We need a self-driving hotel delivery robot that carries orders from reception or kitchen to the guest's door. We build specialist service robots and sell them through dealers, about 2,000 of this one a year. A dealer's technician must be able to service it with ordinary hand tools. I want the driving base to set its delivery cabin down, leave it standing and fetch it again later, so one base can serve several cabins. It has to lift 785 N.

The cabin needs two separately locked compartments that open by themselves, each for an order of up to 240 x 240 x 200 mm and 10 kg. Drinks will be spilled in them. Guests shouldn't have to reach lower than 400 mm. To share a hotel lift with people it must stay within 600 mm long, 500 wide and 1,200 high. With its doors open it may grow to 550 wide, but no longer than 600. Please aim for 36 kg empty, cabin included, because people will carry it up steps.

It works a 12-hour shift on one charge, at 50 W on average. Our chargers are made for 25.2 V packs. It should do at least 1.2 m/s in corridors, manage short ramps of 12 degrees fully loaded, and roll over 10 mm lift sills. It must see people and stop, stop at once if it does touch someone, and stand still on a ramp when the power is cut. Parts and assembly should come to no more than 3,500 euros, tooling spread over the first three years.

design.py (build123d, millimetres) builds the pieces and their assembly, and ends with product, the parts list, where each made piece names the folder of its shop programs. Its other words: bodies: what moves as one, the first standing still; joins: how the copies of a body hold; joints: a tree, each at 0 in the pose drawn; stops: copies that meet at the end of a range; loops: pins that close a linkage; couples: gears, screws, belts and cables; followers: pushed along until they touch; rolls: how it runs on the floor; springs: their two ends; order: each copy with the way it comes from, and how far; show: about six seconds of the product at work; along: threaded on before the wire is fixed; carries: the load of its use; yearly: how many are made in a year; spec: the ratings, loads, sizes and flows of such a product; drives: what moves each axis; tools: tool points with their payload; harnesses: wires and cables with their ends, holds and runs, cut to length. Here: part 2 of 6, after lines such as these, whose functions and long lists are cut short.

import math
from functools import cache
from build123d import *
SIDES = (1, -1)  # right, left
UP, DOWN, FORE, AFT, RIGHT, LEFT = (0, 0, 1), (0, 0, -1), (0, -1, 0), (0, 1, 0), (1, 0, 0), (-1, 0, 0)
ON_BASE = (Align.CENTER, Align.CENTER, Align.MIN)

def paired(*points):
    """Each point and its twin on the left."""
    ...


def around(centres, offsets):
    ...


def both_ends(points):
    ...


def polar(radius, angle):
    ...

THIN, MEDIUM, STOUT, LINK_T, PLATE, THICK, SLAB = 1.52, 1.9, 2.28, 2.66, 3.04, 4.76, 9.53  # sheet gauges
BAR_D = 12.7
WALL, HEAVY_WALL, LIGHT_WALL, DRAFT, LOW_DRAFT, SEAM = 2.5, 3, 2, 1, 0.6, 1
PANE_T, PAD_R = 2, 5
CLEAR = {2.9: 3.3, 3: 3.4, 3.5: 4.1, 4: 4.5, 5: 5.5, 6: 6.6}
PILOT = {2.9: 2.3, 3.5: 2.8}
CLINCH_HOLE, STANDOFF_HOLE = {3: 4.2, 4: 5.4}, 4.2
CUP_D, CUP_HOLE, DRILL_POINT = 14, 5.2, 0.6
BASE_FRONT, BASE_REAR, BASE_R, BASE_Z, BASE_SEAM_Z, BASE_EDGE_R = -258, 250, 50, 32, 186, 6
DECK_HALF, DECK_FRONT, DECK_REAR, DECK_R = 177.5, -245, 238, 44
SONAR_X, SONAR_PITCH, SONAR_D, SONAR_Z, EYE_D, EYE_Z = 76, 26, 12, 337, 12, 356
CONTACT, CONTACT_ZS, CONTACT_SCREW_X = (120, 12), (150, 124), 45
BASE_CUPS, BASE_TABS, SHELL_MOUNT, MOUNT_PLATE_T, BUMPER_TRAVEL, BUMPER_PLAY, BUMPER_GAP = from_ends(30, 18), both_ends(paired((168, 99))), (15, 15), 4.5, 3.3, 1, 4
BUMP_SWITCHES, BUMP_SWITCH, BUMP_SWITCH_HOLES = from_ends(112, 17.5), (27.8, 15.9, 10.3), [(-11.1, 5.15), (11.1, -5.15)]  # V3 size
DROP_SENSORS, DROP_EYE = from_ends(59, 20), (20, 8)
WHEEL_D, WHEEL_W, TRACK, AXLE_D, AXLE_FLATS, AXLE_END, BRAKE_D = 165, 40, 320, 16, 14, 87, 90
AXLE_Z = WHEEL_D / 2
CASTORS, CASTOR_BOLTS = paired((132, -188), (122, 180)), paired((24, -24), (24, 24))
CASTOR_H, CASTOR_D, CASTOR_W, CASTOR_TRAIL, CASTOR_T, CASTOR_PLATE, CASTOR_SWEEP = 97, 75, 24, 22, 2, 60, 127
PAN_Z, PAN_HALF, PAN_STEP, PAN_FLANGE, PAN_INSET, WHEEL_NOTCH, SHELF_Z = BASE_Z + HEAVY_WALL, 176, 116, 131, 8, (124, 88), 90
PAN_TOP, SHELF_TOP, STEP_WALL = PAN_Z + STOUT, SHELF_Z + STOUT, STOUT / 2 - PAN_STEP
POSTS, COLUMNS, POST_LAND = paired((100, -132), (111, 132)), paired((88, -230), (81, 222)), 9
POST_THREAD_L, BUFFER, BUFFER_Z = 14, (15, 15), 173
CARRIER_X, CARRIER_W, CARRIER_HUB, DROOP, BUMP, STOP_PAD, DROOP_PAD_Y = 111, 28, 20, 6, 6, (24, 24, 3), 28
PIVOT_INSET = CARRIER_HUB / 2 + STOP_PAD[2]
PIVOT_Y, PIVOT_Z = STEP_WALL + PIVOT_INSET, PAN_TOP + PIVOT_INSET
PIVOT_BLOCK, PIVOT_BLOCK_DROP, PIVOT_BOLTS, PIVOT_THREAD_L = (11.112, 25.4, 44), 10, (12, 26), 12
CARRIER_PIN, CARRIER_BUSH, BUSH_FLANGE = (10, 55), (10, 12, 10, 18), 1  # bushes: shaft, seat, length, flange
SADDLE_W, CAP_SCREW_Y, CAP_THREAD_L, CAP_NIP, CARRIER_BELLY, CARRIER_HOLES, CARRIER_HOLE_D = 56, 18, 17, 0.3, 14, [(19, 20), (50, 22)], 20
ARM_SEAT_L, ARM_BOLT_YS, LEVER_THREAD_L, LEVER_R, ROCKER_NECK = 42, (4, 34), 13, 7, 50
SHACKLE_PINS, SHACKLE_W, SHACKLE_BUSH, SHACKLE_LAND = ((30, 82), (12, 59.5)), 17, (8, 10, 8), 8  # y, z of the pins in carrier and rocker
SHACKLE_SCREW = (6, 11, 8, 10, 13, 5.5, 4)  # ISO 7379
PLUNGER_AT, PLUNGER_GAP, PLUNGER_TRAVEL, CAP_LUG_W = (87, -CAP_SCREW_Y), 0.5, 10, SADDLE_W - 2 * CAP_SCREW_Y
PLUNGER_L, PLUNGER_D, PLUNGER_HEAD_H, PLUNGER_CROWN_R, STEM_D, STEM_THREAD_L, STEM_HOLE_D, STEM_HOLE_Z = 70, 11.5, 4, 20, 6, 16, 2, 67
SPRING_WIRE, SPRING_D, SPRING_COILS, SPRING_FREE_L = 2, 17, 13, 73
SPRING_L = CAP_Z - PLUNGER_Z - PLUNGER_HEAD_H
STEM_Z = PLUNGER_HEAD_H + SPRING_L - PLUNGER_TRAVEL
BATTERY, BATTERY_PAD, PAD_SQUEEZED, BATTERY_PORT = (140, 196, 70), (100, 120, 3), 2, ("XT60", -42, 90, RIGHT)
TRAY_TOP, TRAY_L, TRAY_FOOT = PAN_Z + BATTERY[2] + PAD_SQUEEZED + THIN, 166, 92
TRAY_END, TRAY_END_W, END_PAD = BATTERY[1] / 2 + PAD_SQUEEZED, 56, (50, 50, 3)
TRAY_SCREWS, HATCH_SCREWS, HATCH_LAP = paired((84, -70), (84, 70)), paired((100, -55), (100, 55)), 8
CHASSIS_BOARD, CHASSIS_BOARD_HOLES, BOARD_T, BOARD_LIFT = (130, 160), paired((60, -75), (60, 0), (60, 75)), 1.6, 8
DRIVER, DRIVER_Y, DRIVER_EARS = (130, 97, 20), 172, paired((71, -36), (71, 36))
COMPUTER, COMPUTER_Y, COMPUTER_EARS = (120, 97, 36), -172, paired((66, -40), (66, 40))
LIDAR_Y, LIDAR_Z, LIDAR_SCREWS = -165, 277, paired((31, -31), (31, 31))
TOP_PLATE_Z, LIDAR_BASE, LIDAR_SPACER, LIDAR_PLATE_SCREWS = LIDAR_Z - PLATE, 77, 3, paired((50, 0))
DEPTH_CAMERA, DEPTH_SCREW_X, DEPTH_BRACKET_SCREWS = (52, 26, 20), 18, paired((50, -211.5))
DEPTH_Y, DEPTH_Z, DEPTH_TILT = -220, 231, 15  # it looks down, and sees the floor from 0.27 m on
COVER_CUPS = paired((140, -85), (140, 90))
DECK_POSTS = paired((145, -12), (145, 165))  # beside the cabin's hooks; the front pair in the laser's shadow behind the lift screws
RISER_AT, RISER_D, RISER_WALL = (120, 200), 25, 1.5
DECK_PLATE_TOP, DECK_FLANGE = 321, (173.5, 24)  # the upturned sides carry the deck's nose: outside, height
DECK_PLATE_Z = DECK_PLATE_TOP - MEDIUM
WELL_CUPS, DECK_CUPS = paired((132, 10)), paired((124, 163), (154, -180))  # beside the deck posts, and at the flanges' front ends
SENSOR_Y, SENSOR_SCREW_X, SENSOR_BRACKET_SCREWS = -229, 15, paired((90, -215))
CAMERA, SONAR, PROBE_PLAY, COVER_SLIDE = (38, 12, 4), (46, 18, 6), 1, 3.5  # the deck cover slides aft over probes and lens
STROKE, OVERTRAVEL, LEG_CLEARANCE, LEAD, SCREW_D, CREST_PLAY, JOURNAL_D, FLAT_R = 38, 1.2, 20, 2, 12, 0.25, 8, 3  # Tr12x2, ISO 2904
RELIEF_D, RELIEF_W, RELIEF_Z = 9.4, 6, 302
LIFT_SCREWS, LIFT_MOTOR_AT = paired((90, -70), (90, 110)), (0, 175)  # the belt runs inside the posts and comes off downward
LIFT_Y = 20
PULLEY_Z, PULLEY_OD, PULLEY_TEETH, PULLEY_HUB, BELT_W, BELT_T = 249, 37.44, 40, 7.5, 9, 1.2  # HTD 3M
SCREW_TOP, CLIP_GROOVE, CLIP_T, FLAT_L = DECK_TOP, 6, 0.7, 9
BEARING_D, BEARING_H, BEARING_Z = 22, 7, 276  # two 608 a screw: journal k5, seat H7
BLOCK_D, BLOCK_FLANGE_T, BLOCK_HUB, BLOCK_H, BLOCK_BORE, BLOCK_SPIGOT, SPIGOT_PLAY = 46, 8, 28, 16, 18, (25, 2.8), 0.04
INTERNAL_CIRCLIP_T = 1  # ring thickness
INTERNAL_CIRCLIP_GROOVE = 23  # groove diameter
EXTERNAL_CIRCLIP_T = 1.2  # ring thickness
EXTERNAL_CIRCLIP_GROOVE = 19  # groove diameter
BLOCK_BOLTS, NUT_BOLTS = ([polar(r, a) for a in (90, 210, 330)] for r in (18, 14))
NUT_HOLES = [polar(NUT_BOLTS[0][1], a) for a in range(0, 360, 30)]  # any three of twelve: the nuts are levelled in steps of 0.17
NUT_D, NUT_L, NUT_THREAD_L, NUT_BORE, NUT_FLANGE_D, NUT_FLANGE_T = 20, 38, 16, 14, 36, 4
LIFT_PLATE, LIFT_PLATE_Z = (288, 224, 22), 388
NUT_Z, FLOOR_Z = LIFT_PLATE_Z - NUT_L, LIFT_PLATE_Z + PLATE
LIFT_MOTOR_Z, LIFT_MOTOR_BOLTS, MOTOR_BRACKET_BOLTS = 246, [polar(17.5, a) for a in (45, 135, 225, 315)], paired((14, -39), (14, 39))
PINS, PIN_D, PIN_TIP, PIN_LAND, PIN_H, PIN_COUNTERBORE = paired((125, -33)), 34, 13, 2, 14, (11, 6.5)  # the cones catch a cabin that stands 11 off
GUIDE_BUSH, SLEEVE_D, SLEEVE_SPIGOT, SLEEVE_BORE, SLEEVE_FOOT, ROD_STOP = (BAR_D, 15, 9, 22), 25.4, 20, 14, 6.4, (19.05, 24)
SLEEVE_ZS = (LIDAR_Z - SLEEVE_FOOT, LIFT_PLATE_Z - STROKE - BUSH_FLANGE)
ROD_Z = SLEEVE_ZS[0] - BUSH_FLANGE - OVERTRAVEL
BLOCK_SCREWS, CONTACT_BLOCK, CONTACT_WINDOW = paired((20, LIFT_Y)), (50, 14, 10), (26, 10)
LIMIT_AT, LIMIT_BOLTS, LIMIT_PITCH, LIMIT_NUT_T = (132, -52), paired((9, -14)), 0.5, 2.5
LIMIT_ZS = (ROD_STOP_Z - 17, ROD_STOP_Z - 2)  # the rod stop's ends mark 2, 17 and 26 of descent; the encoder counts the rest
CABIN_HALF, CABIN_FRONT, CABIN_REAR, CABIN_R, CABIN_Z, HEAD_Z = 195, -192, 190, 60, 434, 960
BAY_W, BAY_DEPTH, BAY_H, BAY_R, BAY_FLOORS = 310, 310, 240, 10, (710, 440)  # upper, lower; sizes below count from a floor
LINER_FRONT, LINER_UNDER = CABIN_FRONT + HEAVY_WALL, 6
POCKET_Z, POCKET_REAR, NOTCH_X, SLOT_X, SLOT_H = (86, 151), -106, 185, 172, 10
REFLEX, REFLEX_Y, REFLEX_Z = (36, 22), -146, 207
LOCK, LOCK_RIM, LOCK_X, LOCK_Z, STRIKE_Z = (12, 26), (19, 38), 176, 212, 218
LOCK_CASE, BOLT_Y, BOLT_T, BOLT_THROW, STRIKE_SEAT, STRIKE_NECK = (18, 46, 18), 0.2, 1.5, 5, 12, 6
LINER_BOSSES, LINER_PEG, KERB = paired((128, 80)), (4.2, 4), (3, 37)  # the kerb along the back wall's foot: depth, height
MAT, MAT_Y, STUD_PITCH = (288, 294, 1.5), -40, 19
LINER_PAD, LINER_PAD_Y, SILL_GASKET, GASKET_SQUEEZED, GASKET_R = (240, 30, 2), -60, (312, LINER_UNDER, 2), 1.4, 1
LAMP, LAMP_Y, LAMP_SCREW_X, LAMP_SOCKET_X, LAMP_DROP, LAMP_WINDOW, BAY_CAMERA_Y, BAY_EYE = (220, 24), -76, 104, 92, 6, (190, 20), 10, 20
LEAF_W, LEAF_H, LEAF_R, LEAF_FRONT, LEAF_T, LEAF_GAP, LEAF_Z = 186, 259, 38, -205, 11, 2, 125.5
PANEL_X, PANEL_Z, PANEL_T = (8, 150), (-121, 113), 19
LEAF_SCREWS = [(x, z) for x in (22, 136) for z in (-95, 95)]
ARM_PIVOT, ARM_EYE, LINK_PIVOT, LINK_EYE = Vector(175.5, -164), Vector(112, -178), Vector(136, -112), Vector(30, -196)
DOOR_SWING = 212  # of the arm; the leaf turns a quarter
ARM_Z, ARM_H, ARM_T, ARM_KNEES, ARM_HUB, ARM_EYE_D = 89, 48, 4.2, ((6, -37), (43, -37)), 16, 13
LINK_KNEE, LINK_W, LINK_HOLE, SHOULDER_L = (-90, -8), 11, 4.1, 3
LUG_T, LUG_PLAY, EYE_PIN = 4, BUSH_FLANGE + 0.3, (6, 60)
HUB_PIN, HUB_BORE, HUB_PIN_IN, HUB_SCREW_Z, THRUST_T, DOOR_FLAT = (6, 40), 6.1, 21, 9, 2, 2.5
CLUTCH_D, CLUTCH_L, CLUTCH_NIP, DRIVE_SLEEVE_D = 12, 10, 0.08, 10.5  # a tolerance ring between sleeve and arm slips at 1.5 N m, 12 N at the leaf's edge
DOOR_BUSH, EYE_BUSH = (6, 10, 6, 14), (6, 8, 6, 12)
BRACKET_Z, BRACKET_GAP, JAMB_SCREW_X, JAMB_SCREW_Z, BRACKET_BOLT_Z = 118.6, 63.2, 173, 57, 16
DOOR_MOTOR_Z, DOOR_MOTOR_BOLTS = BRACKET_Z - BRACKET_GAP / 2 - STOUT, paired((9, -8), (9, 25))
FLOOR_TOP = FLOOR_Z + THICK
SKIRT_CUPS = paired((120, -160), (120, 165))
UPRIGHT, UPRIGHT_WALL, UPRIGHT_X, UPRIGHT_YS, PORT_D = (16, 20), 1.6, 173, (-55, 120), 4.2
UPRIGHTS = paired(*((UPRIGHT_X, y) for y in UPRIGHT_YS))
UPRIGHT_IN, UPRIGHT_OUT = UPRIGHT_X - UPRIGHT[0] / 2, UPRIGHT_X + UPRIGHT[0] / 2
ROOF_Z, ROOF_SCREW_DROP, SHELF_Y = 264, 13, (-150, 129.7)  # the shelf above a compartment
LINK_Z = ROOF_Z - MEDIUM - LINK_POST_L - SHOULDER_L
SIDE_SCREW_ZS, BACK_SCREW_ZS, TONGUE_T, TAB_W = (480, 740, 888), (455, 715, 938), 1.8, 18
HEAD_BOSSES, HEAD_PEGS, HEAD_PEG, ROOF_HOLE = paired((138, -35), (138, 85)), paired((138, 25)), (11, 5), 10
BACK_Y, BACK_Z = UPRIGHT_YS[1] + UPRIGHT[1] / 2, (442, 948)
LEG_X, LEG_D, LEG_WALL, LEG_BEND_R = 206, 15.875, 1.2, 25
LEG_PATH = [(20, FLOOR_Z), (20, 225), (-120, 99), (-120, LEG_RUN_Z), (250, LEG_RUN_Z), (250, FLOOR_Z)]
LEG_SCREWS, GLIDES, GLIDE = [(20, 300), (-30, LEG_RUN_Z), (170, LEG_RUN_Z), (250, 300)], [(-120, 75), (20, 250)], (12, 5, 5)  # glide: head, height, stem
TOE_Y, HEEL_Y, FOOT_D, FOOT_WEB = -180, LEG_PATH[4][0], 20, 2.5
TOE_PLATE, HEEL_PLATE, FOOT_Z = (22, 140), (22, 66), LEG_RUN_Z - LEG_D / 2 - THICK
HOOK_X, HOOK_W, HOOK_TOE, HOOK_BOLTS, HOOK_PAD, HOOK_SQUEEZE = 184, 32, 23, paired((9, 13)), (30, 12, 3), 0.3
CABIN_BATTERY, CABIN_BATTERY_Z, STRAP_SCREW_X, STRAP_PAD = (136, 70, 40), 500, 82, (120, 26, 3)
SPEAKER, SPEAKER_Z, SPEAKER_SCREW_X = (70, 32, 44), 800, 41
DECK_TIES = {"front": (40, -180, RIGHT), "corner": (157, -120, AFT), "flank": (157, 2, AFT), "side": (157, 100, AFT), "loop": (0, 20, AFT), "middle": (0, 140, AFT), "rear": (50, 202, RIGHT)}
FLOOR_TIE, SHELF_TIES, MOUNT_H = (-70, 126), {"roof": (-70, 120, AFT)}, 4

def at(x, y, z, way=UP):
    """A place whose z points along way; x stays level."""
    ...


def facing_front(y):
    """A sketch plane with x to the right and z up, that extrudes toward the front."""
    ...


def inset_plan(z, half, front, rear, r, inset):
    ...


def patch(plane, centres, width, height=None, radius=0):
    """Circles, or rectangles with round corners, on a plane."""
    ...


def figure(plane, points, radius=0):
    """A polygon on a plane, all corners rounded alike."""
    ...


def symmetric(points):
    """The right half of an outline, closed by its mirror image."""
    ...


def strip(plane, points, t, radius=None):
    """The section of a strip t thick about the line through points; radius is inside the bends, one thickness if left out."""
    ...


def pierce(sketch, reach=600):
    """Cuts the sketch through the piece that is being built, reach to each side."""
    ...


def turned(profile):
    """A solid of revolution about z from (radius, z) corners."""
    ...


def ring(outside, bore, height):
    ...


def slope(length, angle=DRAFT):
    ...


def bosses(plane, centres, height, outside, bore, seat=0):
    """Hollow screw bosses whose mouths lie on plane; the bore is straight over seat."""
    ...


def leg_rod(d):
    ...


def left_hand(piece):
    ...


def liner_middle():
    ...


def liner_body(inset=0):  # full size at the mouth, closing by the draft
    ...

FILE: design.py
def arm_pockets():
    low, high = POCKET_Z
    with BuildPart() as pockets:
        extrude(figure(Plane.YZ, [(LINER_FRONT - 20, low - 1.5), (POCKET_REAR, low), (POCKET_REAR, high), (LINER_FRONT - 20, high + 1.5)], 4), amount=BAY_W / 2 + 6, both=True)
    return pockets.part


def reflex_opening(side):
    with BuildPart() as core:
        extrude(patch(Plane.YZ.offset(side * (BAY_W / 2 - 4)), [(REFLEX_Y, REFLEX_Z)], *REFLEX, 3), amount=side * 80)
    return core.part


def roof_openings():
    roof = Plane.XY.offset(BAY_H - 8)
    with BuildPart() as core:
        extrude(patch(roof, [(0, LAMP_Y)], *LAMP_WINDOW, 5), amount=80)
        extrude(patch(roof, [(0, BAY_CAMERA_Y)], BAY_EYE), amount=80)
        extrude(patch(roof, HEAD_BOSSES, ROOF_HOLE), amount=80)  # the way to the head's screws
    return core.part


def gasket_rebate():
    with BuildPart() as rebate:
        extrude(patch(facing_front(LINER_FRONT + GASKET_SQUEEZED), [(0, -LINER_UNDER)], BAY_W + 20, 2 * LINER_UNDER), amount=10)
    return rebate.part


def make_liner():
    back, tip = CABIN_FRONT + BAY_DEPTH + WALL, BACK_Y + LINER_PEG[1]
    with BuildPart() as liner:
        add(liner_body())
        add(liner_body(WALL), mode=Mode.SUBTRACT)
        extrude(patch(facing_front(BACK_Y), LINER_BOSSES, 8.5), amount=BACK_Y - back, taper=-DRAFT)
        extrude(patch(facing_front(tip), [(0, liner_middle())], LINER_PEG[0]), amount=tip - back, taper=-LOW_DRAFT)  # locating peg
        extrude(patch(facing_front(BACK_Y), LINER_BOSSES, CLEAR[4]), amount=BACK_Y - back + WALL, mode=Mode.SUBTRACT)
        add([arm_pockets(), roof_openings(), gasket_rebate(), *(reflex_opening(side) for side in SIDES)], mode=Mode.SUBTRACT)
    return liner.part


def make_mat():
    width, length, thick = MAT
    with BuildPart() as mat:
        extrude(patch(Plane.XY, [(0, 0)], width, length, 8), amount=thick)
        with Locations((0, 0, thick)), GridLocations(STUD_PITCH, STUD_PITCH, width // STUD_PITCH - 1, length // STUD_PITCH):
            Box(10, 10, 0.7, rotation=(0, 0, 45), align=ON_BASE)  # diamond tread
    return mat.part


def make_lamp_diffuser():
    with BuildPart() as pane:
        extrude(patch(Plane.XY, [(0, 0)], LAMP_WINDOW[0] + 12, LAMP_WINDOW[1] + 12, 6), amount=PANE_T)
    return pane.part


def make_camera_pane():
    return pad((BAY_EYE + 12, BAY_EYE + 12, PANE_T))


def make_sill_gasket():
    """Seals the upper liner's floor to the front frame, so that a spill stays in the bay or runs out over the sill."""
    return pad(SILL_GASKET, GASKET_R)


def pad(size, radius=PAD_R):
    with BuildPart() as foam:
        extrude(patch(Plane.XY, [(0, 0)], *size[:2], radius), amount=size[2])
    return foam.part


def make_liner_pad():
    return pad(LINER_PAD)


# ---------------------------------------------------------------- doors; a leaf's origin is on its face, at the middle of the centre seam

def heading(v):
    return math.degrees(math.atan2(v.Y, v.X))


def four_bar(swing):
    """For the right door with its arm turned so far from shut: both eyes, and how far leaf and link have turned."""
    eye = ARM_PIVOT + (ARM_EYE - ARM_PIVOT).rotate(Axis.Z, swing)
    span, link, reach = (LINK_EYE - ARM_EYE).length, (LINK_EYE - LINK_PIVOT).length, (LINK_PIVOT - eye).length
    way = heading(LINK_PIVOT - eye) + math.degrees(math.acos((span**2 + reach**2 - link**2) / (2 * span * reach)))
    link_eye = eye + Vector(*polar(span, way))
    return eye, link_eye, way - heading(LINK_EYE - ARM_EYE), heading(link_eye - LINK_PIVOT) - heading(LINK_EYE - LINK_PIVOT)


@cache
def leaf_body(inset=0):
    with BuildPart() as body:
        with BuildSketch(facing_front(LEAF_T)) as outline:
            with Locations(((LEAF_GAP + LEAF_W) / 2, 0)):
                Rectangle(LEAF_W - 2 * inset, LEAF_H - 2 * inset)
            corners = outline.vertices().sort_by_distance((LEAF_W, LEAF_H))
            for corner, r in zip(corners, (LEAF_R, 4.5, 4.5, 4.5)):
                fillet(outline.vertices().sort_by_distance(corner)[0], r - inset)
        extrude(amount=LEAF_T - inset, taper=DRAFT)
        fillet(body.faces().sort_by(Axis.Y)[0].edges(), 3.2 - inset)
    return body.part


@cache
def make_door_skin_a():
    """Upper right and, upside down, lower left."""
    with BuildPart() as skin:
        add(leaf_body())
        add(leaf_body(WALL), mode=Mode.SUBTRACT)
        add(bosses(facing_front(PANEL_T - LIGHT_WALL), LEAF_SCREWS, PANEL_T - LIGHT_WALL - WALL, 5.8, PILOT[2.9], 9))
        add(bosses(facing_front(STRIKE_SEAT), [(LOCK_X, k * (STRIKE_Z - LEAF_Z)) for k in SIDES], STRIKE_SEAT - WALL, 7.6, 4, 9))  # the upper one takes the lock's strike
    return skin.part


def make_door_skin_b():
    return left_hand(make_door_skin_a())


@cache
def panel_body(inset=0):
    with BuildPart() as body:
        rim = Plane(at(sum(PANEL_X) / 2, WALL, sum(PANEL_Z) / 2, AFT))
        extrude(patch(rim, [(0, 0)], PANEL_X[1] - PANEL_X[0] - 2 * inset, PANEL_Z[1] - PANEL_Z[0] - 2 * inset, 10 - inset), amount=PANEL_T - WALL - inset, taper=2)
        fillet(body.faces().sort_by(Axis.Y)[-1].edges(), 3 - inset)
    return body.part


def panel_pins(way):
    """The side cores that form the pivot holes, from above (1) and from below (-1)."""
    with BuildPart() as pins:
        extrude(patch(Plane.XY.offset(ARM_Z + ARM_H / 2 - LEAF_Z + way * 20), [(ARM_EYE.X, ARM_EYE.Y - LEAF_FRONT)], EYE_PIN[0] - 0.04), amount=way * 180)
        if way > 0:
            extrude(patch(Plane.XY.offset(PANEL_Z[1] - 4), [(LINK_EYE.X, LINK_EYE.Y - LEAF_FRONT)], 4), amount=70)
    return pins.part


def panel_post(width, height, along=0, drop=0):
    return patch(Plane(at(LINK_EYE.X + along, WALL, LINK_Z - LEAF_Z - 4 - drop, AFT)), [(0, 0)], width, height)


def panel_post_hollow():
    with BuildPart() as hollow:
        extrude(panel_post(4, 4), amount=2.5, taper=DRAFT)
        extrude(panel_post(28, 3, 18, 0.5), amount=10, taper=DRAFT)
    return hollow.part


@cache
def make_right_door_panel():
    eye_y = ARM_EYE.Y - LEAF_FRONT
    with BuildPart() as panel:
        for z in (ARM_Z - LUG_PLAY - LUG_T / 2, ARM_Z + ARM_H + LUG_PLAY + LUG_T / 2):  # lugs above and below the arm
            extrude(patch(Plane(at(ARM_EYE.X, PANEL_T, z - LEAF_Z, AFT)), [(0, 0)], 40, LUG_T), amount=20, taper=LOW_DRAFT)
        with BuildSketch() as lug:
            Polygon((ARM_EYE.X - 15, PANEL_T), (ARM_EYE.X + 15, PANEL_T), (ARM_EYE.X, eye_y + 10), align=None)
            fillet(lug.vertices().sort_by(Axis.Y)[-1], 6.4)
        extrude(amount=LEAF_H, both=True, mode=Mode.INTERSECT)
        add(panel_body())
        extrude(panel_post(8, 8), amount=LINK_EYE.Y - LEAF_FRONT + 4 - WALL, taper=LOW_DRAFT)  # carries the link
        extrude(panel_post(40, 6.6, 14, 0.5), amount=12, taper=LOW_DRAFT)  # spreads its force along the rim
        add([panel_body(LIGHT_WALL), panel_post_hollow()], mode=Mode.SUBTRACT)
        pierce(patch(facing_front(PANEL_T), LEAF_SCREWS, CLEAR[2.9]), 4)
        add([panel_pins(way) for way in SIDES], mode=Mode.SUBTRACT)
    return panel.part


def make_left_door_panel():
    return left_hand(make_right_door_panel())


ARM_END = tuple(four_bar(DOOR_SWING)[0] - ARM_PIVOT)[:2]
HUB_SCREW_ZS = (-HUB_SCREW_Z, HUB_SCREW_Z)


def arm_section():
    """A goose neck, drawn as it stands round the right jamb with the door open."""
    with BuildSketch() as section:
        add(strip(Plane.XY, [(0, 0), *ARM_KNEES, ARM_END], ARM_T, 10))
        Circle(ARM_HUB / 2)
        with Locations(ARM_END):
            Circle(ARM_EYE_D / 2)
        for centre, d in (((0, 0), ARM_HUB), (ARM_END, ARM_EYE_D)):
            fillet([v for v in section.edges().filter_by(GeomType.LINE).vertices() if (Vector(v) - Vector(centre)).length < d], 3)
    return section.sketch


def make_door_arm():
    """Alike at both ends, and turned over for the left: the lower socket takes the slip clutch, the bore above it the pivot pin."""
    with BuildPart() as arm:
        extrude(arm_section(), amount=ARM_H / 2, both=True)
        pierce(patch(Plane.XY, [ARM_END], EYE_BUSH[1]))
        pierce(patch(Plane.XY, [(0, 0)], HUB_BORE))
        with Locations(at(0, 0, -ARM_H / 2), at(0, 0, ARM_H / 2, DOWN)):
            add(turned([(0, 0), (CLUTCH_D / 2, 0), (CLUTCH_D / 2, CLUTCH_L), (0, CLUTCH_L + DRILL_POINT * CLUTCH_D / 2)]), mode=Mode.SUBTRACT)
        extrude(patch(Plane.XZ, [(0, z) for z in HUB_SCREW_ZS], 4), amount=-ARM_HUB, mode=Mode.SUBTRACT)
    return arm.part


def flatted(d, flat):
    """A shaft's section with a flat toward +y."""
    with BuildSketch() as section:
        Circle(d / 2)
        with Locations((0, flat + d / 2)):
            Rectangle(d, d, mode=Mode.SUBTRACT)
    return section.sketch


def drive_bore():
    return flatted(HUB_PIN[0] + 0.04, DOOR_FLAT + 0.02)


def make_drive_sleeve():
    """Keyed to the gear motor's shaft by its flat; the tolerance ring grips its outside."""
    with BuildPart() as sleeve:
        Cylinder(DRIVE_SLEEVE_D / 2, CLUTCH_L, align=ON_BASE)
        extrude(drive_bore(), amount=CLUTCH_L, mode=Mode.SUBTRACT)
    return sleeve.part


def make_door_link():
    ends = [(0, 0), tuple(LINK_EYE - LINK_PIVOT)[:2]]
    with BuildPart() as link:
        extrude(strip(Plane.XY, [ends[0], LINK_KNEE, ends[1]], LINK_W, 8), amount=LINK_T / 2, both=True)
        extrude(patch(Plane.XY, ends, LINK_W), amount=LINK_T / 2, both=True)
        pierce(patch(Plane.XY, ends, LINK_HOLE))
    return link.part


class Door:
    """Where the parts of one door stand: side 1 is the right, floor the compartment's sill, swing the arm's angle from shut."""

    def __init__(self, name, side, floor, swing):
        self.name, self.side, self.floor, self.swing = name, side, floor, swing
        eye, link_eye, leaf_turn, link_turn = four_bar(swing)
        self.pivot, self.eye, self.link_pivot, self.link_eye = (Pos(side * p.X, p.Y, floor) for p in (ARM_PIVOT, eye, LINK_PIVOT, link_eye))
        self.arm = self.pivot * Rot(0, 0, side * (swing - DOOR_SWING))
        self.leaf = self.eye * Rot(0, 0, side * leaf_turn) * Pos(-side * ARM_EYE.X, LEAF_FRONT - ARM_EYE.Y, LEAF_Z)
        self.skin = self.leaf * Rot(0, 180 * (floor == BAY_FLOORS[1]), 0)
        self.link = self.link_pivot * Pos(0, 0, LINK_Z + SHOULDER_L / 2) * Rot(0, 0, side * link_turn) * Rot(0, 180 * (side < 0), 0)
        self.bracket = self.pivot * Pos(0, 0, BRACKET_Z) * Rot(0, 180 * (side < 0), 0)


DOORS = [Door("upper right", 1, BAY_FLOORS[0], DOOR_SWING), Door("upper left", -1, BAY_FLOORS[0], DOOR_SWING),
         Door("lower right", 1, BAY_FLOORS[1], 0), Door("lower left", -1, BAY_FLOORS[1], 0)]


# ---------------------------------------------------------------- chassis frame and running gear

def holes(centres, d, plane=Plane.XY):
    pierce(patch(plane, centres, d))


def windows(centres, width, height, radius=12, plane=Plane.XY):
    pierce(patch(plane, centres, width, height, radius))


def tie_bridges(ties):
    for x, y, way in ties:
        if way[0]:
            windows([(x, y + 4.5 * k) for k in SIDES], 7, 3.5)
        else:
            windows([(x + 4.5 * k, y) for k in SIDES], 3.5, 7)


PIVOT_BLOCK_XS = [side * (CARRIER_X + k * ((CARRIER_W + PIVOT_BLOCK[0]) / 2 + BUSH_FLANGE + 0.2)) for side in SIDES for k in SIDES]
PIVOT_SCREWS = [(x, PIVOT_Z + z) for x in PIVOT_BLOCK_XS for z in PIVOT_BOLTS]
BUMP_SWITCH_SCREWS = [(x + u * math.copysign(1, x), y + v * math.copysign(1, y)) for x, y in BUMP_SWITCHES for u, v in BUMP_SWITCH_HOLES]


def pan_quarter(castor, post, wall):
    """From the wheel's notch to one end: the flange along the step, the post's land, the bay in which the castor rises and falls, and the bumper switch's ear."""
    land, bay = (post[0] + POST_LAND, abs(post[1]) + POST_LAND), (castor[0] - CASTOR_PLATE / 2 - 3, abs(castor[1]) + CASTOR_PLATE / 2 + 10)
    ear = BUMP_SWITCHES[0][0] + 18
    corners = [WHEEL_NOTCH, (PAN_HALF, WHEEL_NOTCH[1]), (PAN_HALF, PAN_FLANGE), (land[0], PAN_FLANGE), land, (bay[0], land[1]), bay, (ear, bay[1]), (ear, abs(wall) - PAN_INSET)]
    return [(x, math.copysign(y, wall)) for x, y in corners]


def make_pan():
    low, high = PAN_Z + STOUT / 2, SHELF_Z + STOUT / 2
    front, rear = map(pan_quarter, CASTORS[::2], POSTS[::2], (BASE_FRONT, BASE_REAR))
    with BuildPart() as pan:
        extrude(strip(Plane.YZ, symmetric([(-BASE_FRONT, high), (PAN_STEP, high), (PAN_STEP, low)]), STOUT), amount=PAN_HALF, both=True)
        extrude(figure(Plane.XY, symmetric(front[::-1] + rear), 4), amount=100, mode=Mode.INTERSECT)
        windows([(0, 0)], BATTERY[0] + 4, 2 * (TRAY_END + THIN) + 1, 6)  # the pack comes out downward; the tray's end walls stand in the window, and lean on its edges
        windows([(0, COMPUTER_Y), (0, DRIVER_Y)], 104, 76)
        windows(DROP_SENSORS, *DROP_EYE, 3)
        holes(POSTS + COLUMNS, CLEAR[6])
        holes(BUMP_SWITCH_SCREWS, 3)
        holes(BASE_CUPS + BASE_TABS + TRAY_SCREWS + HATCH_SCREWS + around([(0, DRIVER_Y)], DRIVER_EARS) + around([(0, COMPUTER_Y)], COMPUTER_EARS), CLINCH_HOLE[4])
        holes(PIVOT_SCREWS, CLEAR[5], Plane.XZ)
    return pan.part


def make_battery_hatch():
    (x, y), half = HATCH_SCREWS[2], BATTERY[0] / 2 + HATCH_LAP
    quarter = [(x + HATCH_LAP, y + HATCH_LAP), (half, y + HATCH_LAP), (half, BATTERY[1] / 2 + HATCH_LAP)]
    with BuildPart() as hatch:
        extrude(figure(Plane.XY, symmetric([(u, -v) for u, v in reversed(quarter)] + quarter), 4), amount=MEDIUM)
        holes(HATCH_SCREWS, CLEAR[4])
    return hatch.part


COLUMN_L, DECK_POST_L, RISER_L = TOP_PLATE_Z - SHELF_TOP, DECK_PLATE_Z - LIDAR_Z, DECK_PLATE_TOP - TOP_PLATE_Z + 2


def pillar(length):
    """Bright bar, tapped M6 at both ends."""
    r, deep, point = BAR_D / 2, POST_THREAD_L + 3, POST_THREAD_L + 4.5
    end = [(0, point), (2.5, deep), (2.5, POST_THREAD_L), (3, POST_THREAD_L), (3, 0), (r - 0.5, 0), (r, 0.5)]
    return turned(end + [(x, length - z) for x, z in reversed(end)])


def make_post():
    return pillar(COLUMN_L)


def make_column():
    """Tapped across for the buffer that stops the shell."""
    with BuildPart() as column:
        add(pillar(COLUMN_L))
        holes([(0, BUFFER_Z - SHELF_TOP)], 4, Plane.XZ)
    return column.part


def make_deck_post():
    return pillar(DECK_POST_L)


REACH, AXLE_SEAT, AXLE_SLOT = -PIVOT_Y, AXLE_Z - AXLE_FLATS / 2 - PIVOT_Z, AXLE_D + 0.1
SADDLE_Z = AXLE_SEAT + AXLE_FLATS - CAP_NIP
ARM_SEAT, ARM_TAPS, CAP_TAPS = CASTOR_H - PIVOT_Z, [(0, y) for y in ARM_BOLT_YS], [(0, REACH + k * CAP_SCREW_Y) for k in SIDES]
TAIL_PIN, NOSE_PIN = (Vector(REACH + k * y, z - PIVOT_Z) for k, (y, z) in zip(SIDES, SHACKLE_PINS))  # from each lever's pivot toward the robot's middle
SHACKLE = Vector(SHACKLE_PINS[0]) - Vector(SHACKLE_PINS[1])


def rocker_rise(swing):
    """The angle by which the rocker's nose rises when the carrier's tail rises by swing."""
    tail = TAIL_PIN.rotate(Axis.Z, swing)
    pin = Vector(2 * REACH - tail.X, tail.Y)
    return heading(pin) - heading(NOSE_PIN) - math.degrees(math.acos((pin.length**2 + NOSE_PIN.length**2 - SHACKLE.length**2) / (2 * pin.length * NOSE_PIN.length)))


def lever_side(belly_angle, heel_angle, end, back, neck):
    """A lever from the side, about its pivot: belly and heel are tangent to the hub; the castor arm's seat falls at the neck to the height of the back."""
    belly, heel = (-CARRIER_HUB / 2 / polar(1, angle)[0] for angle in (belly_angle, heel_angle))
    z = (belly + slope(heel, belly_angle)) / (1 - slope(slope(1, heel_angle), belly_angle))
    corners = [(heel + slope(z, heel_angle), z), (end, belly + slope(end, belly_angle)), (end, back), (neck, back), (ARM_SEAT_L, ARM_SEAT), (heel + slope(ARM_SEAT, heel_angle), ARM_SEAT)]
    with BuildSketch() as side:
        Polygon(*corners, align=None)
        for corner, radius in zip(corners, (CARRIER_HUB / 2, LEVER_R - 1, LEVER_R - 1, LEVER_R)):
            fillet(side.vertices().sort_by_distance(corner)[0], radius)
    return side.sketch


def lever(side, pin, lightening):
    """Tapped from both sides for the shackle's screw, so that it serves left and right."""
    seat = Plane.XY.offset(ARM_SEAT)
    with BuildPart() as part:
        extrude(Plane.YZ * side, amount=CARRIER_W / 2, both=True)
        holes([(0, 0)], CARRIER_BUSH[1], Plane.YZ)
        chamfer([edge for edge in part.edges().filter_by(GeomType.CIRCLE) if edge.is_closed], 0.5)
        holes(lightening, CARRIER_HOLE_D, Plane.YZ)
        holes([pin], 5, Plane.YZ)
        for k in SIDES:
            extrude(patch(Plane.YZ.offset(k * CARRIER_W / 2), [pin], SHACKLE_SCREW[0]), amount=-k * LEVER_THREAD_L, mode=Mode.SUBTRACT)
        extrude(patch(seat, ARM_TAPS, 5), amount=-LEVER_THREAD_L - 3, mode=Mode.SUBTRACT)
        extrude(patch(seat, ARM_TAPS, 6), amount=-LEVER_THREAD_L, mode=Mode.SUBTRACT)
    return part.part


def carrier_side():
    """Its heel lies flat on a pad at full bump."""
    return lever_side(CARRIER_BELLY, BUMP, TAIL_PIN.X + SHACKLE_LAND, SADDLE_Z, REACH - SADDLE_W / 2 - LEVER_R)


def rocker_side():
    """Its belly lies flat on a pad at full droop, and its nose reaches under the carrier's tail."""
    return lever_side(-rocker_rise(-DROOP), rocker_rise(BUMP), NOSE_PIN.X + SHACKLE_LAND, NOSE_PIN.Y + LEVER_R, ROCKER_NECK)


def make_wheel_carrier():
    with BuildPart() as carrier:
        add(lever(carrier_side(), TAIL_PIN, CARRIER_HOLES))
        windows([(REACH, AXLE_SEAT + AXLE_D / 2)], AXLE_SLOT, AXLE_D, 0, Plane.YZ)
        holes(CAP_TAPS, 5)
        extrude(patch(Plane.XY.offset(SADDLE_Z), CAP_TAPS, 6), amount=-CAP_THREAD_L, mode=Mode.SUBTRACT)
    return carrier.part


def make_castor_rocker():
    return lever(rocker_side(), NOSE_PIN, CARRIER_HOLES[:1])


def castor_arm(castor, post):
    """Reaches from a lever's top, round the post, to the castor. Its origin is over the pivot, with y toward the robot's middle; it is turned over for the other side."""
    x, y, half, inner = castor[0] - CARRIER_X, REACH - abs(castor[1]), CASTOR_PLATE / 2, post[0] + POST_LAND - CARRIER_X
    outline = [(x - half, y - half), (x + half, y - half), (x + half, y + half), (inner + half, -8), (CARRIER_W / 2, ARM_SEAT_L), (-CARRIER_W / 2, ARM_SEAT_L), (-CARRIER_W / 2, -3),
               (inner, -14), (inner, y + half + 2), (x - half, y + half)]
    with BuildPart() as arm:
        extrude(figure(Plane.XY, outline, 4), amount=SLAB / 2, both=True)
        holes([(x, y)], 36)
        holes(around([(x, y)], CASTOR_BOLTS), 5)
        holes(ARM_TAPS, CLEAR[6])
    return arm.part


def make_front_castor_arm():
    return castor_arm(CASTORS[0], POSTS[0])


def make_rear_castor_arm():
    return castor_arm(CASTORS[2], POSTS[2])


def make_shackle():
    with BuildPart() as shackle:
        extrude(patch(Plane.XY, [(SHACKLE.length / 2, 0)], SHACKLE.length + SHACKLE_W, SHACKLE_W, SHACKLE_W), amount=SLAB / 2, both=True)
        holes([(0, 0), (SHACKLE.length, 0)], SHACKLE_BUSH[1])
    return shackle.part


def make_pivot_block():
    """One cheek of a lever's fork; its origin is on the pivot."""
    width, depth, height = PIVOT_BLOCK
    with BuildPart() as block:
        with Locations((0, depth / 2 - PIVOT_INSET, -PIVOT_BLOCK_DROP)):
            Box(width, depth, height, align=ON_BASE)
        holes([(0, 0)], CARRIER_PIN[0], Plane.YZ)
        extrude(patch(Plane.XZ, [(0, 0)], 4), amount=-depth, mode=Mode.SUBTRACT)
        with Locations(*(at(0, -PIVOT_INSET, z, AFT) for z in PIVOT_BOLTS)):
            add(turned([(0, 0), (2.5, 0), (2.5, PIVOT_THREAD_L), (2.1, PIVOT_THREAD_L), (2.1, depth), (0, depth)]), mode=Mode.SUBTRACT)
    return block.part


def make_axle_cap():
    """Its lug carries the spring plunger; it is turned over for the left side."""
    half, end, eye = CARRIER_W / 2 - 2, SADDLE_W / 2, (PLUNGER_AT[0] - CARRIER_X, PLUNGER_AT[1])
    tip = eye[0] - CAP_LUG_W / 2
    with BuildPart() as cap:
        extrude(figure(Plane.XY, [(tip, -end), (half, -end), (half, end), (-half, end), (-half, CAP_LUG_W - end), (tip, CAP_LUG_W - end)], 3), amount=THICK / 2, both=True)
        holes([*both_ends([(0, CAP_SCREW_Y)]), eye], CLEAR[6])
    return cap.part


def make_spring_plunger():
    """The crown rolls on the pan, the shank guides the spring, and a pin in the cross hole holds it while the nut is set."""
    head, shank, stem = SPRING_D / 2, PLUNGER_D / 2, STEM_D / 2
    rim = (head, PLUNGER_CROWN_R - math.sqrt(PLUNGER_CROWN_R**2 - head**2))
    with BuildPart() as plunger:
        with BuildSketch(Plane.XZ):
            with BuildLine():
                RadiusArc((0, 0), rim, -PLUNGER_CROWN_R)
                Polyline(rim, (head, PLUNGER_HEAD_H), (shank, PLUNGER_HEAD_H), (shank, STEM_Z - 1), (shank - 1, STEM_Z), (stem, STEM_Z),
                         (stem, PLUNGER_L - 0.8), (stem - 0.8, PLUNGER_L), (0, PLUNGER_L), (0, 0))
            make_face()
        revolve(axis=Axis.Z)
        holes([(0, STEM_HOLE_Z)], STEM_HOLE_D, Plane.XZ)
    return plunger.part


def make_suspension_spring():
    return ring(SPRING_D, SPRING_D - 2 * SPRING_WIRE, SPRING_L)


def make_stop_pad():
    return pad(STOP_PAD)


def make_battery_tray():
    foot, top, leg = THIN / 2, TRAY_TOP - PAN_TOP - THIN / 2, BATTERY[0] / 2 + 1.5
    with BuildPart() as tray:
        extrude(strip(Plane.XZ, symmetric([(TRAY_FOOT, foot), (leg, foot), (leg, top)]), THIN), amount=TRAY_L / 2, both=True)
        windows([(0, top / 2)], 120, 40, 10, Plane.YZ)
        extrude(strip(Plane.YZ, symmetric([(TRAY_END + THIN / 2, 0.5 - STOUT), (TRAY_END + THIN / 2, top)]), THIN), amount=TRAY_END_W / 2, both=True)  # end walls
        windows(paired((TRAY_FOOT, 0)), 28, 64, 4)  # room for shackles and plungers
        holes(TRAY_SCREWS, CLEAR[5])
        holes(CHASSIS_BOARD_HOLES, STANDOFF_HOLE)
    return tray.part


def make_battery_pad():
    return pad(BATTERY_PAD)


def make_battery_end_pad():
    return pad(END_PAD)


HANGER_SCREWS = DEPTH_BRACKET_SCREWS + around([LIFT_MOTOR_AT], MOTOR_BRACKET_BOLTS) + around([(0, LIDAR_Y)], LIDAR_PLATE_SCREWS) + around([LIMIT_AT], LIMIT_BOLTS)

def make_top_plate():
    with BuildPart() as plate:
        extrude(inset_plan(0, DECK_HALF, DECK_FRONT + 3, DECK_REAR, DECK_R, 5), amount=PLATE)
        windows([(0, 15)], 124, 200, 20)
        windows(paired((118, -176)), 64, 56)
        windows(paired((66, 176)), 50, 56)
        windows([(0, LIDAR_Y)], LIDAR_BASE + 2, LIDAR_BASE + 2, 10)  # the scanner comes out downward
        holes([RISER_AT], RISER_D + 0.2)
        holes(POSTS + COLUMNS + DECK_POSTS, CLEAR[6])
        holes(LIFT_SCREWS, BLOCK_SPIGOT[0])
        holes(PINS, SLEEVE_SPIGOT)
        holes(around(LIFT_SCREWS, BLOCK_BOLTS), CLEAR[4])
        holes(COVER_CUPS + HANGER_SCREWS, CLINCH_HOLE[4])
    return plate.part


def make_lidar_plate():
    with BuildPart() as plate:
        extrude(patch(Plane.XY, [(0, 0)], 116, 74, 10), amount=MEDIUM)
        holes([(0, 0)], 40)
        holes(LIDAR_SCREWS, CLEAR[3])
        holes(LIDAR_PLATE_SCREWS, CLEAR[4])
    return plate.part


def make_deck_plate():
    (half, height), front, rear = DECK_FLANGE, DECK_FRONT + WALL + 1, DECK_REAR - COVER_SLIDE - WALL - 1
    channel = strip(facing_front(rear - DECK_R), symmetric([(half - MEDIUM / 2, height), (half - MEDIUM / 2, MEDIUM / 2)]), MEDIUM)
    with BuildPart() as plate:
        extrude(channel, amount=rear - front - 2 * DECK_R)
        extrude(inset_plan(0, half - 5, front, rear, DECK_R - 8, 0), amount=MEDIUM)
        holes(DECK_POSTS, CLEAR[6])
        holes(LIFT_SCREWS, NUT_D + 3)
        holes(PINS, SLEEVE_SPIGOT + 0.2)
        holes([RISER_AT], RISER_D + 0.3)
        holes(WELL_CUPS + DECK_CUPS, CLINCH_HOLE[4])
        tie_bridges(DECK_TIES.values())
        holes(SENSOR_BRACKET_SCREWS, CLEAR[4])
    return plate.part


def make_cable_riser():
    return ring(RISER_D, RISER_D - 2 * RISER_WALL, RISER_L)


def angle_section(reach, height, t):
    """An angle whose web's front lies on y = 0 and whose foot, pointing aft, bears on z = 0."""
    level = math.copysign(t / 2, height)
    return strip(Plane.YZ, [(reach, level), (t / 2, level), (t / 2, height)], t)


def depth_camera_seat(y, z):
    return at(0, y, z, (0, *polar(1, 180 + DEPTH_TILT)))


def make_camera_bracket():
    drop, middle = TOP_PLATE_Z - DEPTH_Z, MEDIUM / 2 / polar(1, DEPTH_TILT)[0]
    web = [(middle - slope(z + drop, DEPTH_TILT), z) for z in (-MEDIUM / 2, -drop - 10)]
    seat, corner = Plane(depth_camera_seat(0, -drop)), [(28, -20), (28, 14), (60, 32), (60, -20)]
    with BuildPart() as bracket:
        extrude(strip(Plane.YZ, [(15, -MEDIUM / 2), *web], MEDIUM), amount=58, both=True)
        for side in SIDES:
            pierce(figure(seat, [(side * x, y) for x, y in corner]), 2 * MEDIUM)
        pierce(patch(Plane.XY, [(x, y - DEPTH_Y) for x, y in DEPTH_BRACKET_SCREWS], CLEAR[4]), MEDIUM)
        pierce(patch(seat, paired((DEPTH_SCREW_X, 0)), CLEAR[3]), 2 * MEDIUM)
    return bracket.part


SENSOR_SCREWS = around([*paired((SONAR_X, SONAR_Z)), (0, EYE_Z)], paired((SENSOR_SCREW_X, 0)))


def make_sensor_bracket():
    top = EYE_Z + 6 - DECK_PLATE_TOP
    with BuildPart() as bracket:
        extrude(angle_section(22, top + 1, MEDIUM), amount=100, both=True)
        extrude(figure(Plane.XZ, symmetric([(100, -9), (100, 26), (24, 26), (24, top)]), 3), amount=30, both=True, mode=Mode.INTERSECT)
        holes([(x, y - SENSOR_Y) for x, y in SENSOR_BRACKET_SCREWS], CLINCH_HOLE[4])
        holes([(x, z - DECK_PLATE_TOP) for x, z in SENSOR_SCREWS], CLEAR[3], Plane.XZ)
        windows([*paired((SONAR_X, SONAR_Z - DECK_PLATE_TOP)), (0, EYE_Z - DECK_PLATE_TOP)], 16, 8, 2, Plane.XZ)  # plugs
    return bracket.part


def make_charging_contact():
    with BuildPart() as contact:
        extrude(patch(Plane.XY, [(0, 0)], *CONTACT, 6), amount=PLATE)
        holes(paired((CONTACT_SCREW_X, 0)), 4)
    return contact.part


# ---------------------------------------------------------------- lift

SCREW_L, SHOULDER_Z, THREAD_FROM, GROOVE_Z = (z - PULLEY_Z for z in (SCREW_TOP, BEARING_Z + 2 * BEARING_H, RELIEF_Z, BEARING_Z - CLIP_T))
SEAT_Z, CLIP_PLAY = BEARING_Z - LIDAR_Z, 0.1
BORE_CLIP_Z, SLEEVE_CLIP_Z, SLEEVE_TOP, ROD_L = SEAT_Z + 2 * BEARING_H, -PLATE - EXTERNAL_CIRCLIP_T, SLEEVE_ZS[1] - LIDAR_Z, LIFT_PLATE_Z - ROD_Z


def make_lift_screw():
    journal, relief, thread = JOURNAL_D / 2, RELIEF_D / 2, SCREW_D / 2
    with BuildPart() as screw:
        add(turned([(0, 0), (journal - 0.5, 0), (journal, 0.5), (journal, GROOVE_Z), (CLIP_GROOVE / 2, GROOVE_Z), (CLIP_GROOVE / 2, GROOVE_Z + CLIP_T), (journal, GROOVE_Z + CLIP_T),
                    (journal, SHOULDER_Z), (thread, SHOULDER_Z), (thread, THREAD_FROM), (relief, THREAD_FROM), (relief, THREAD_FROM + RELIEF_W),
                    (thread, THREAD_FROM + RELIEF_W), (thread, SCREW_L - 1), (thread - 1, SCREW_L), (0, SCREW_L)]))
        extrude(patch(Plane.XY, [(0, FLAT_R + 5)], 10, 10), amount=FLAT_L, mode=Mode.SUBTRACT)  # for the pulley's set screw
    return screw.part


def make_lift_nut():
    neck = NUT_L - NUT_FLANGE_T
    with BuildPart() as nut:
        add(turned([(SCREW_D / 2, 0), (NUT_D / 2 - 0.5, 0), (NUT_D / 2, 0.5), (NUT_D / 2, neck), (NUT_FLANGE_D / 2, neck), (NUT_FLANGE_D / 2, NUT_L), (NUT_BORE / 2, NUT_L),
                    (NUT_BORE / 2, NUT_THREAD_L), (SCREW_D / 2, NUT_THREAD_L)]))
        holes(NUT_HOLES, 3)
    return nut.part


def make_bearing_block():
    """Its spigot stands in a reamed hole of the top plate, on z = 0."""
    seat, groove, (spigot, deep), top = BEARING_D / 2, INTERNAL_CIRCLIP_GROOVE / 2, BLOCK_SPIGOT, BORE_CLIP_Z + INTERNAL_CIRCLIP_T + CLIP_PLAY
    pilot = (spigot - SPIGOT_PLAY) / 2
    with BuildPart() as block:
        add(turned([(BLOCK_BORE / 2, -deep), (pilot - 0.5, -deep), (pilot, 0.5 - deep), (pilot, 0), (BLOCK_D / 2, 0), (BLOCK_D / 2, BLOCK_FLANGE_T), (BLOCK_HUB / 2, BLOCK_FLANGE_T),
                    (BLOCK_HUB / 2, BLOCK_H), (seat + 0.3, BLOCK_H), (seat, BLOCK_H - 0.3), (seat, top), (groove, top), (groove, BORE_CLIP_Z), (seat, BORE_CLIP_Z),
                    (seat, SEAT_Z), (BLOCK_BORE / 2, SEAT_Z)]))
        holes(BLOCK_BOLTS, 4)
    return block.part


def make_guide_sleeve():
    """Its body stands between top plate (z = 0) and deck plate, and its spigots line the two up."""
    pilot, groove, seat, bore, low = (SLEEVE_SPIGOT - SPIGOT_PLAY) / 2, EXTERNAL_CIRCLIP_GROOVE / 2, GUIDE_BUSH[1] / 2, SLEEVE_BORE / 2, SLEEVE_CLIP_Z - CLIP_PLAY
    end = [(bore, GUIDE_BUSH[2]), (seat, GUIDE_BUSH[2]), (seat, 0.5), (seat + 0.5, 0), (pilot - 0.5, 0), (pilot, 0.5)]
    return turned([*((r, z - SLEEVE_FOOT) for r, z in end), (pilot, low), (groove, low), (groove, -PLATE), (pilot, -PLATE), (pilot, 0), (SLEEVE_D / 2, 0),
                   (SLEEVE_D / 2, DECK_POST_L), (pilot, DECK_POST_L), *((r, SLEEVE_TOP - z) for r, z in reversed(end))])


def make_guide_rod():
    return pillar(ROD_L)


def make_rod_stop():
    return ring(ROD_STOP[0], CLEAR[6], ROD_STOP[1])


def make_motor_bracket():
    low, high = MEDIUM / 2, TOP_PLATE_Z - LIFT_MOTOR_Z - MEDIUM / 2
    with BuildPart() as bracket:
        extrude(strip(Plane.YZ, symmetric([(48, high), (27, high), (27, low)]), MEDIUM), amount=22, both=True)
        holes([(0, 0)], 25.2)
        holes(LIFT_MOTOR_BOLTS, CLEAR[4])
        windows(MOTOR_BRACKET_BOLTS, CLEAR[4], 9, 3)  # slots to tension the belt
    return bracket.part


def make_lift_plate():
    with BuildPart() as plate:
        extrude(patch(Plane.XY, [(0, LIFT_Y)], *LIFT_PLATE), amount=PLATE)
        windows([(0, LIFT_Y)], *CONTACT_WINDOW, 3)
        windows([(0, LIFT_Y - 56)], 150, 64)
        holes(LIFT_SCREWS, NUT_BORE + 1)
        holes(PINS, CLEAR[6])
        with Locations(Plane.XY.offset(PLATE)), Locations(*around(LIFT_SCREWS, NUT_BOLTS), *BLOCK_SCREWS):
            CounterSinkHole(CLEAR[3] / 2, 3.4, counter_sink_angle=90)
    return plate.part


def make_locating_pin():
    bore, (head, deep) = CLEAR[6] / 2, PIN_COUNTERBORE
    return turned([(bore, 0), (PIN_D / 2, 0), (PIN_D / 2, PIN_LAND), (PIN_TIP / 2, PIN_H), (head / 2, PIN_H), (head / 2, PIN_H - deep), (bore, PIN_H - deep)])


def make_switch_bracket():
    """Hangs under the top plate, turned about, with its foot forward."""
    with BuildPart() as bracket:
        extrude(angle_section(22, LIMIT_ZS[0] - 8 - TOP_PLATE_Z, MEDIUM), amount=17, both=True)
        holes([(x, -y) for x, y in LIMIT_BOLTS], CLEAR[4])
        holes([(LIMIT_AT[0] - PINS[0][0], z - TOP_PLATE_Z) for z in LIMIT_ZS], CLEAR[5], Plane.XZ)
    return bracket.part


# ---------------------------------------------------------------- cabin frame

LEG_TOPS = paired((LEG_X, LEG_PATH[0][0]), (LEG_X, LEG_PATH[-1][0]))
HOOKS = paired(*((HOOK_X, y) for x, y in DECK_POSTS[::2]))
HOOK_SCREWS = [(x + math.copysign(out, x), y + along) for x, y in HOOKS for along, out in HOOK_BOLTS]


def make_cabin_floor():
    with BuildPart() as floor:
        extrude(figure(Plane.XY, symmetric([(136, -176), (190, -70), (217, 0), (217, 262)]), 14), amount=THICK)
        windows([(0, -126)], 190, 56, 20)
        windows([(0, LIFT_Y - 54), (0, LIFT_Y + 58)], 180, 64, 20)
        windows([(0, 188)], 200, 90, 20)
        windows([(0, LIFT_Y)], *CONTACT_WINDOW, 3)
        holes(PINS[:1], PIN_D + 1)
        windows(PINS[1:], PIN_D + 3, PIN_D + 1, PIN_D)
        holes(LEG_TOPS, CLEAR[6])
        holes(around([FLOOR_TIE], both_ends([(0, 5.5)])), 6)  # for a cable tie
        holes(SKIRT_CUPS + HOOK_SCREWS, 4)
        with Locations(*(at(x, y, 0, DOWN) for x, y in BLOCK_SCREWS)):
            CounterSinkHole(CLEAR[3] / 2, 3.4, counter_sink_angle=90)
        with Locations(*(at(x, y, 0, DOWN) for x, y in UPRIGHTS)):
            CounterSinkHole(CLEAR[5] / 2, 5.65, counter_sink_angle=90)
    return floor.part


def make_leg_tube():
    with BuildPart() as leg:
        add(leg_rod(LEG_D))
        add(leg_rod(LEG_D - 2 * LEG_WALL), mode=Mode.SUBTRACT)
        holes(LEG_SCREWS, CLEAR[3], Plane.YZ)
        holes(GLIDES, GLIDE[2], Plane.YZ)
    return leg.part


def foot_plate(size):
    """Carries a foot out past the tube's bend, so that the parked cabin stands wide."""
    with BuildPart() as plate:
        extrude(patch(Plane.XY, [(0, (size[1] - FOOT_D) / 2)], *size, 8), amount=THICK)
        holes([(0, 0)], 3)
    return plate.part


def make_toe_plate():
    return foot_plate(TOE_PLATE)


def make_heel_plate():
    return foot_plate(HEEL_PLATE)


HOOK_DROP = FLOOR_Z - DECK_PLATE_Z + HOOK_PAD[2] - HOOK_SQUEEZE


def make_hook():
    """Rises under the deck plate's side as the cabin is lifted, once the cones have centred it; four hold the cabin down without play."""
    toe = -HOOK_DROP - STOUT / 2
    with BuildPart() as hook:
        extrude(strip(Plane.YZ, [(20, -STOUT / 2), (0, -STOUT / 2), (0, toe), (-HOOK_TOE, toe)], STOUT), amount=HOOK_W / 2, both=True)
        holes(HOOK_BOLTS, CLEAR[4])
    return hook.part


def make_hook_pad():
    return pad(HOOK_PAD)


UPRIGHT_L, UPRIGHT_THREAD_L = BAY_FLOORS[0] + ROOF_Z - FLOOR_TOP - 2, 16
SHELF_SCREW_ZS = [floor + ROOF_Z - ROOF_SCREW_DROP for floor in BAY_FLOORS]
BRACKET_BOLT_ZS = [floor + BRACKET_Z + k * BRACKET_BOLT_Z for floor in BAY_FLOORS for k in SIDES]
UPRIGHT_HOLES = ((SHELF_SCREW_ZS, PILOT[3.5]), (BRACKET_BOLT_ZS, CLEAR[4]))


def upright_section():
    with BuildSketch() as section:
        RectangleRounded(*UPRIGHT, 1.5)
        RectangleRounded(*(size - 2 * UPRIGHT_WALL for size in UPRIGHT), 0.5, mode=Mode.SUBTRACT)
        Rectangle(UPRIGHT[0] - UPRIGHT_WALL, 2)
        Circle(PORT_D)
        Circle(PORT_D / 2, mode=Mode.SUBTRACT)  # screw port
    return section.sketch


def make_upright():
    with BuildPart() as upright:
        extrude(upright_section(), amount=UPRIGHT_L)
        for heights, d in UPRIGHT_HOLES:
            holes([(0, z - FLOOR_TOP) for z in heights], d, Plane.YZ)
        pierce(patch(facing_front(UPRIGHT[1] / 2), [(0, z - FLOOR_TOP) for z in BACK_SCREW_ZS + SIDE_SCREW_ZS], PILOT[3.5]), UPRIGHT[1] / 2)
        Cylinder(2.5, UPRIGHT_THREAD_L, align=ON_BASE, mode=Mode.SUBTRACT)
    return upright.part


LINK_POSTS = paired((LINK_PIVOT.X, LINK_PIVOT.Y))
ROOF_STANDOFFS = paired((LAMP_SCREW_X, LAMP_Y), (SENSOR_SCREW_X, BAY_CAMERA_Y))


def make_shelf():
    half = UPRIGHT_IN - MEDIUM / 2
    with BuildPart() as shelf:
        extrude(strip(facing_front(SHELF_Y[1]), symmetric([(half, -20), (half, -MEDIUM / 2)]), MEDIUM), amount=SHELF_Y[1] - SHELF_Y[0])
        windows(paired((76, 74)), 100, 74)
        holes(LINK_POSTS, 5)
        holes(HEAD_BOSSES, CUP_HOLE)
        holes(HEAD_PEGS[:1], HEAD_PEG[0] + 0.4)
        windows(HEAD_PEGS[1:], HEAD_PEG[0] + 2, HEAD_PEG[0] + 0.4)
        tie_bridges(SHELF_TIES.values())
        holes(ROOF_STANDOFFS, STANDOFF_HOLE)
        holes([(y, -ROOF_SCREW_DROP) for y in UPRIGHT_YS], CLEAR[3.5], Plane.YZ)
    return shelf.part


def make_door_bracket():
    """One channel for both sides: either flange takes the gear motor, the other the pivot bush."""
    level, web, front = (BRACKET_GAP + STOUT) / 2, UPRIGHT_OUT - ARM_PIVOT.X, LINER_FRONT - ARM_PIVOT.Y
    bolt_y, tab_x, web_from = UPRIGHT_YS[0] - ARM_PIVOT.Y, JAMB_SCREW_X - ARM_PIVOT.X, 54
    with BuildPart() as bracket:
        extrude(strip(facing_front(bolt_y + 9), [(-14, -level), (web + STOUT / 2, -level), (web + STOUT / 2, level), (-14, level)], STOUT), amount=bolt_y + 9 - web_from)
        windows([(bolt_y + 8, k * (level + 2)) for k in SIDES], 40, 18, 2, Plane.YZ)  # clear of the upright
        for k in SIDES:
            extrude(figure(Plane.XY.offset(k * level), [(-14, -15), (14, -15), (14, 32), (0, 46), (0, web_from), (-14, web_from)]), amount=STOUT / 2, both=True)
            tab = [(-14, k * level), (front + STOUT / 2, k * level), (front + STOUT / 2, k * (JAMB_SCREW_Z + 6))]
            extrude(strip(Plane.YZ.offset(tab_x), tab, STOUT), amount=8, both=True)
        holes([(0, 0)], DOOR_BUSH[1])
        holes(DOOR_MOTOR_BOLTS, CLEAR[3])
        holes([(tab_x, k * JAMB_SCREW_Z) for k in SIDES], CLINCH_HOLE[3], Plane.XZ)
        holes([(bolt_y, k * BRACKET_BOLT_Z) for k in SIDES], CLINCH_HOLE[4], Plane.YZ)
    return bracket.part


LINER_SCREWS = [(x, floor + z) for floor in BAY_FLOORS for x, z in LINER_BOSSES]
BACK_SCREWS, SIDE_SCREWS = (paired(*((UPRIGHT_X, z) for z in heights)) for heights in (BACK_SCREW_ZS, SIDE_SCREW_ZS))
STRAP_SCREWS, SPEAKER_SCREWS = paired((STRAP_SCREW_X, CABIN_BATTERY_Z)), paired((SPEAKER_SCREW_X, SPEAKER_Z))
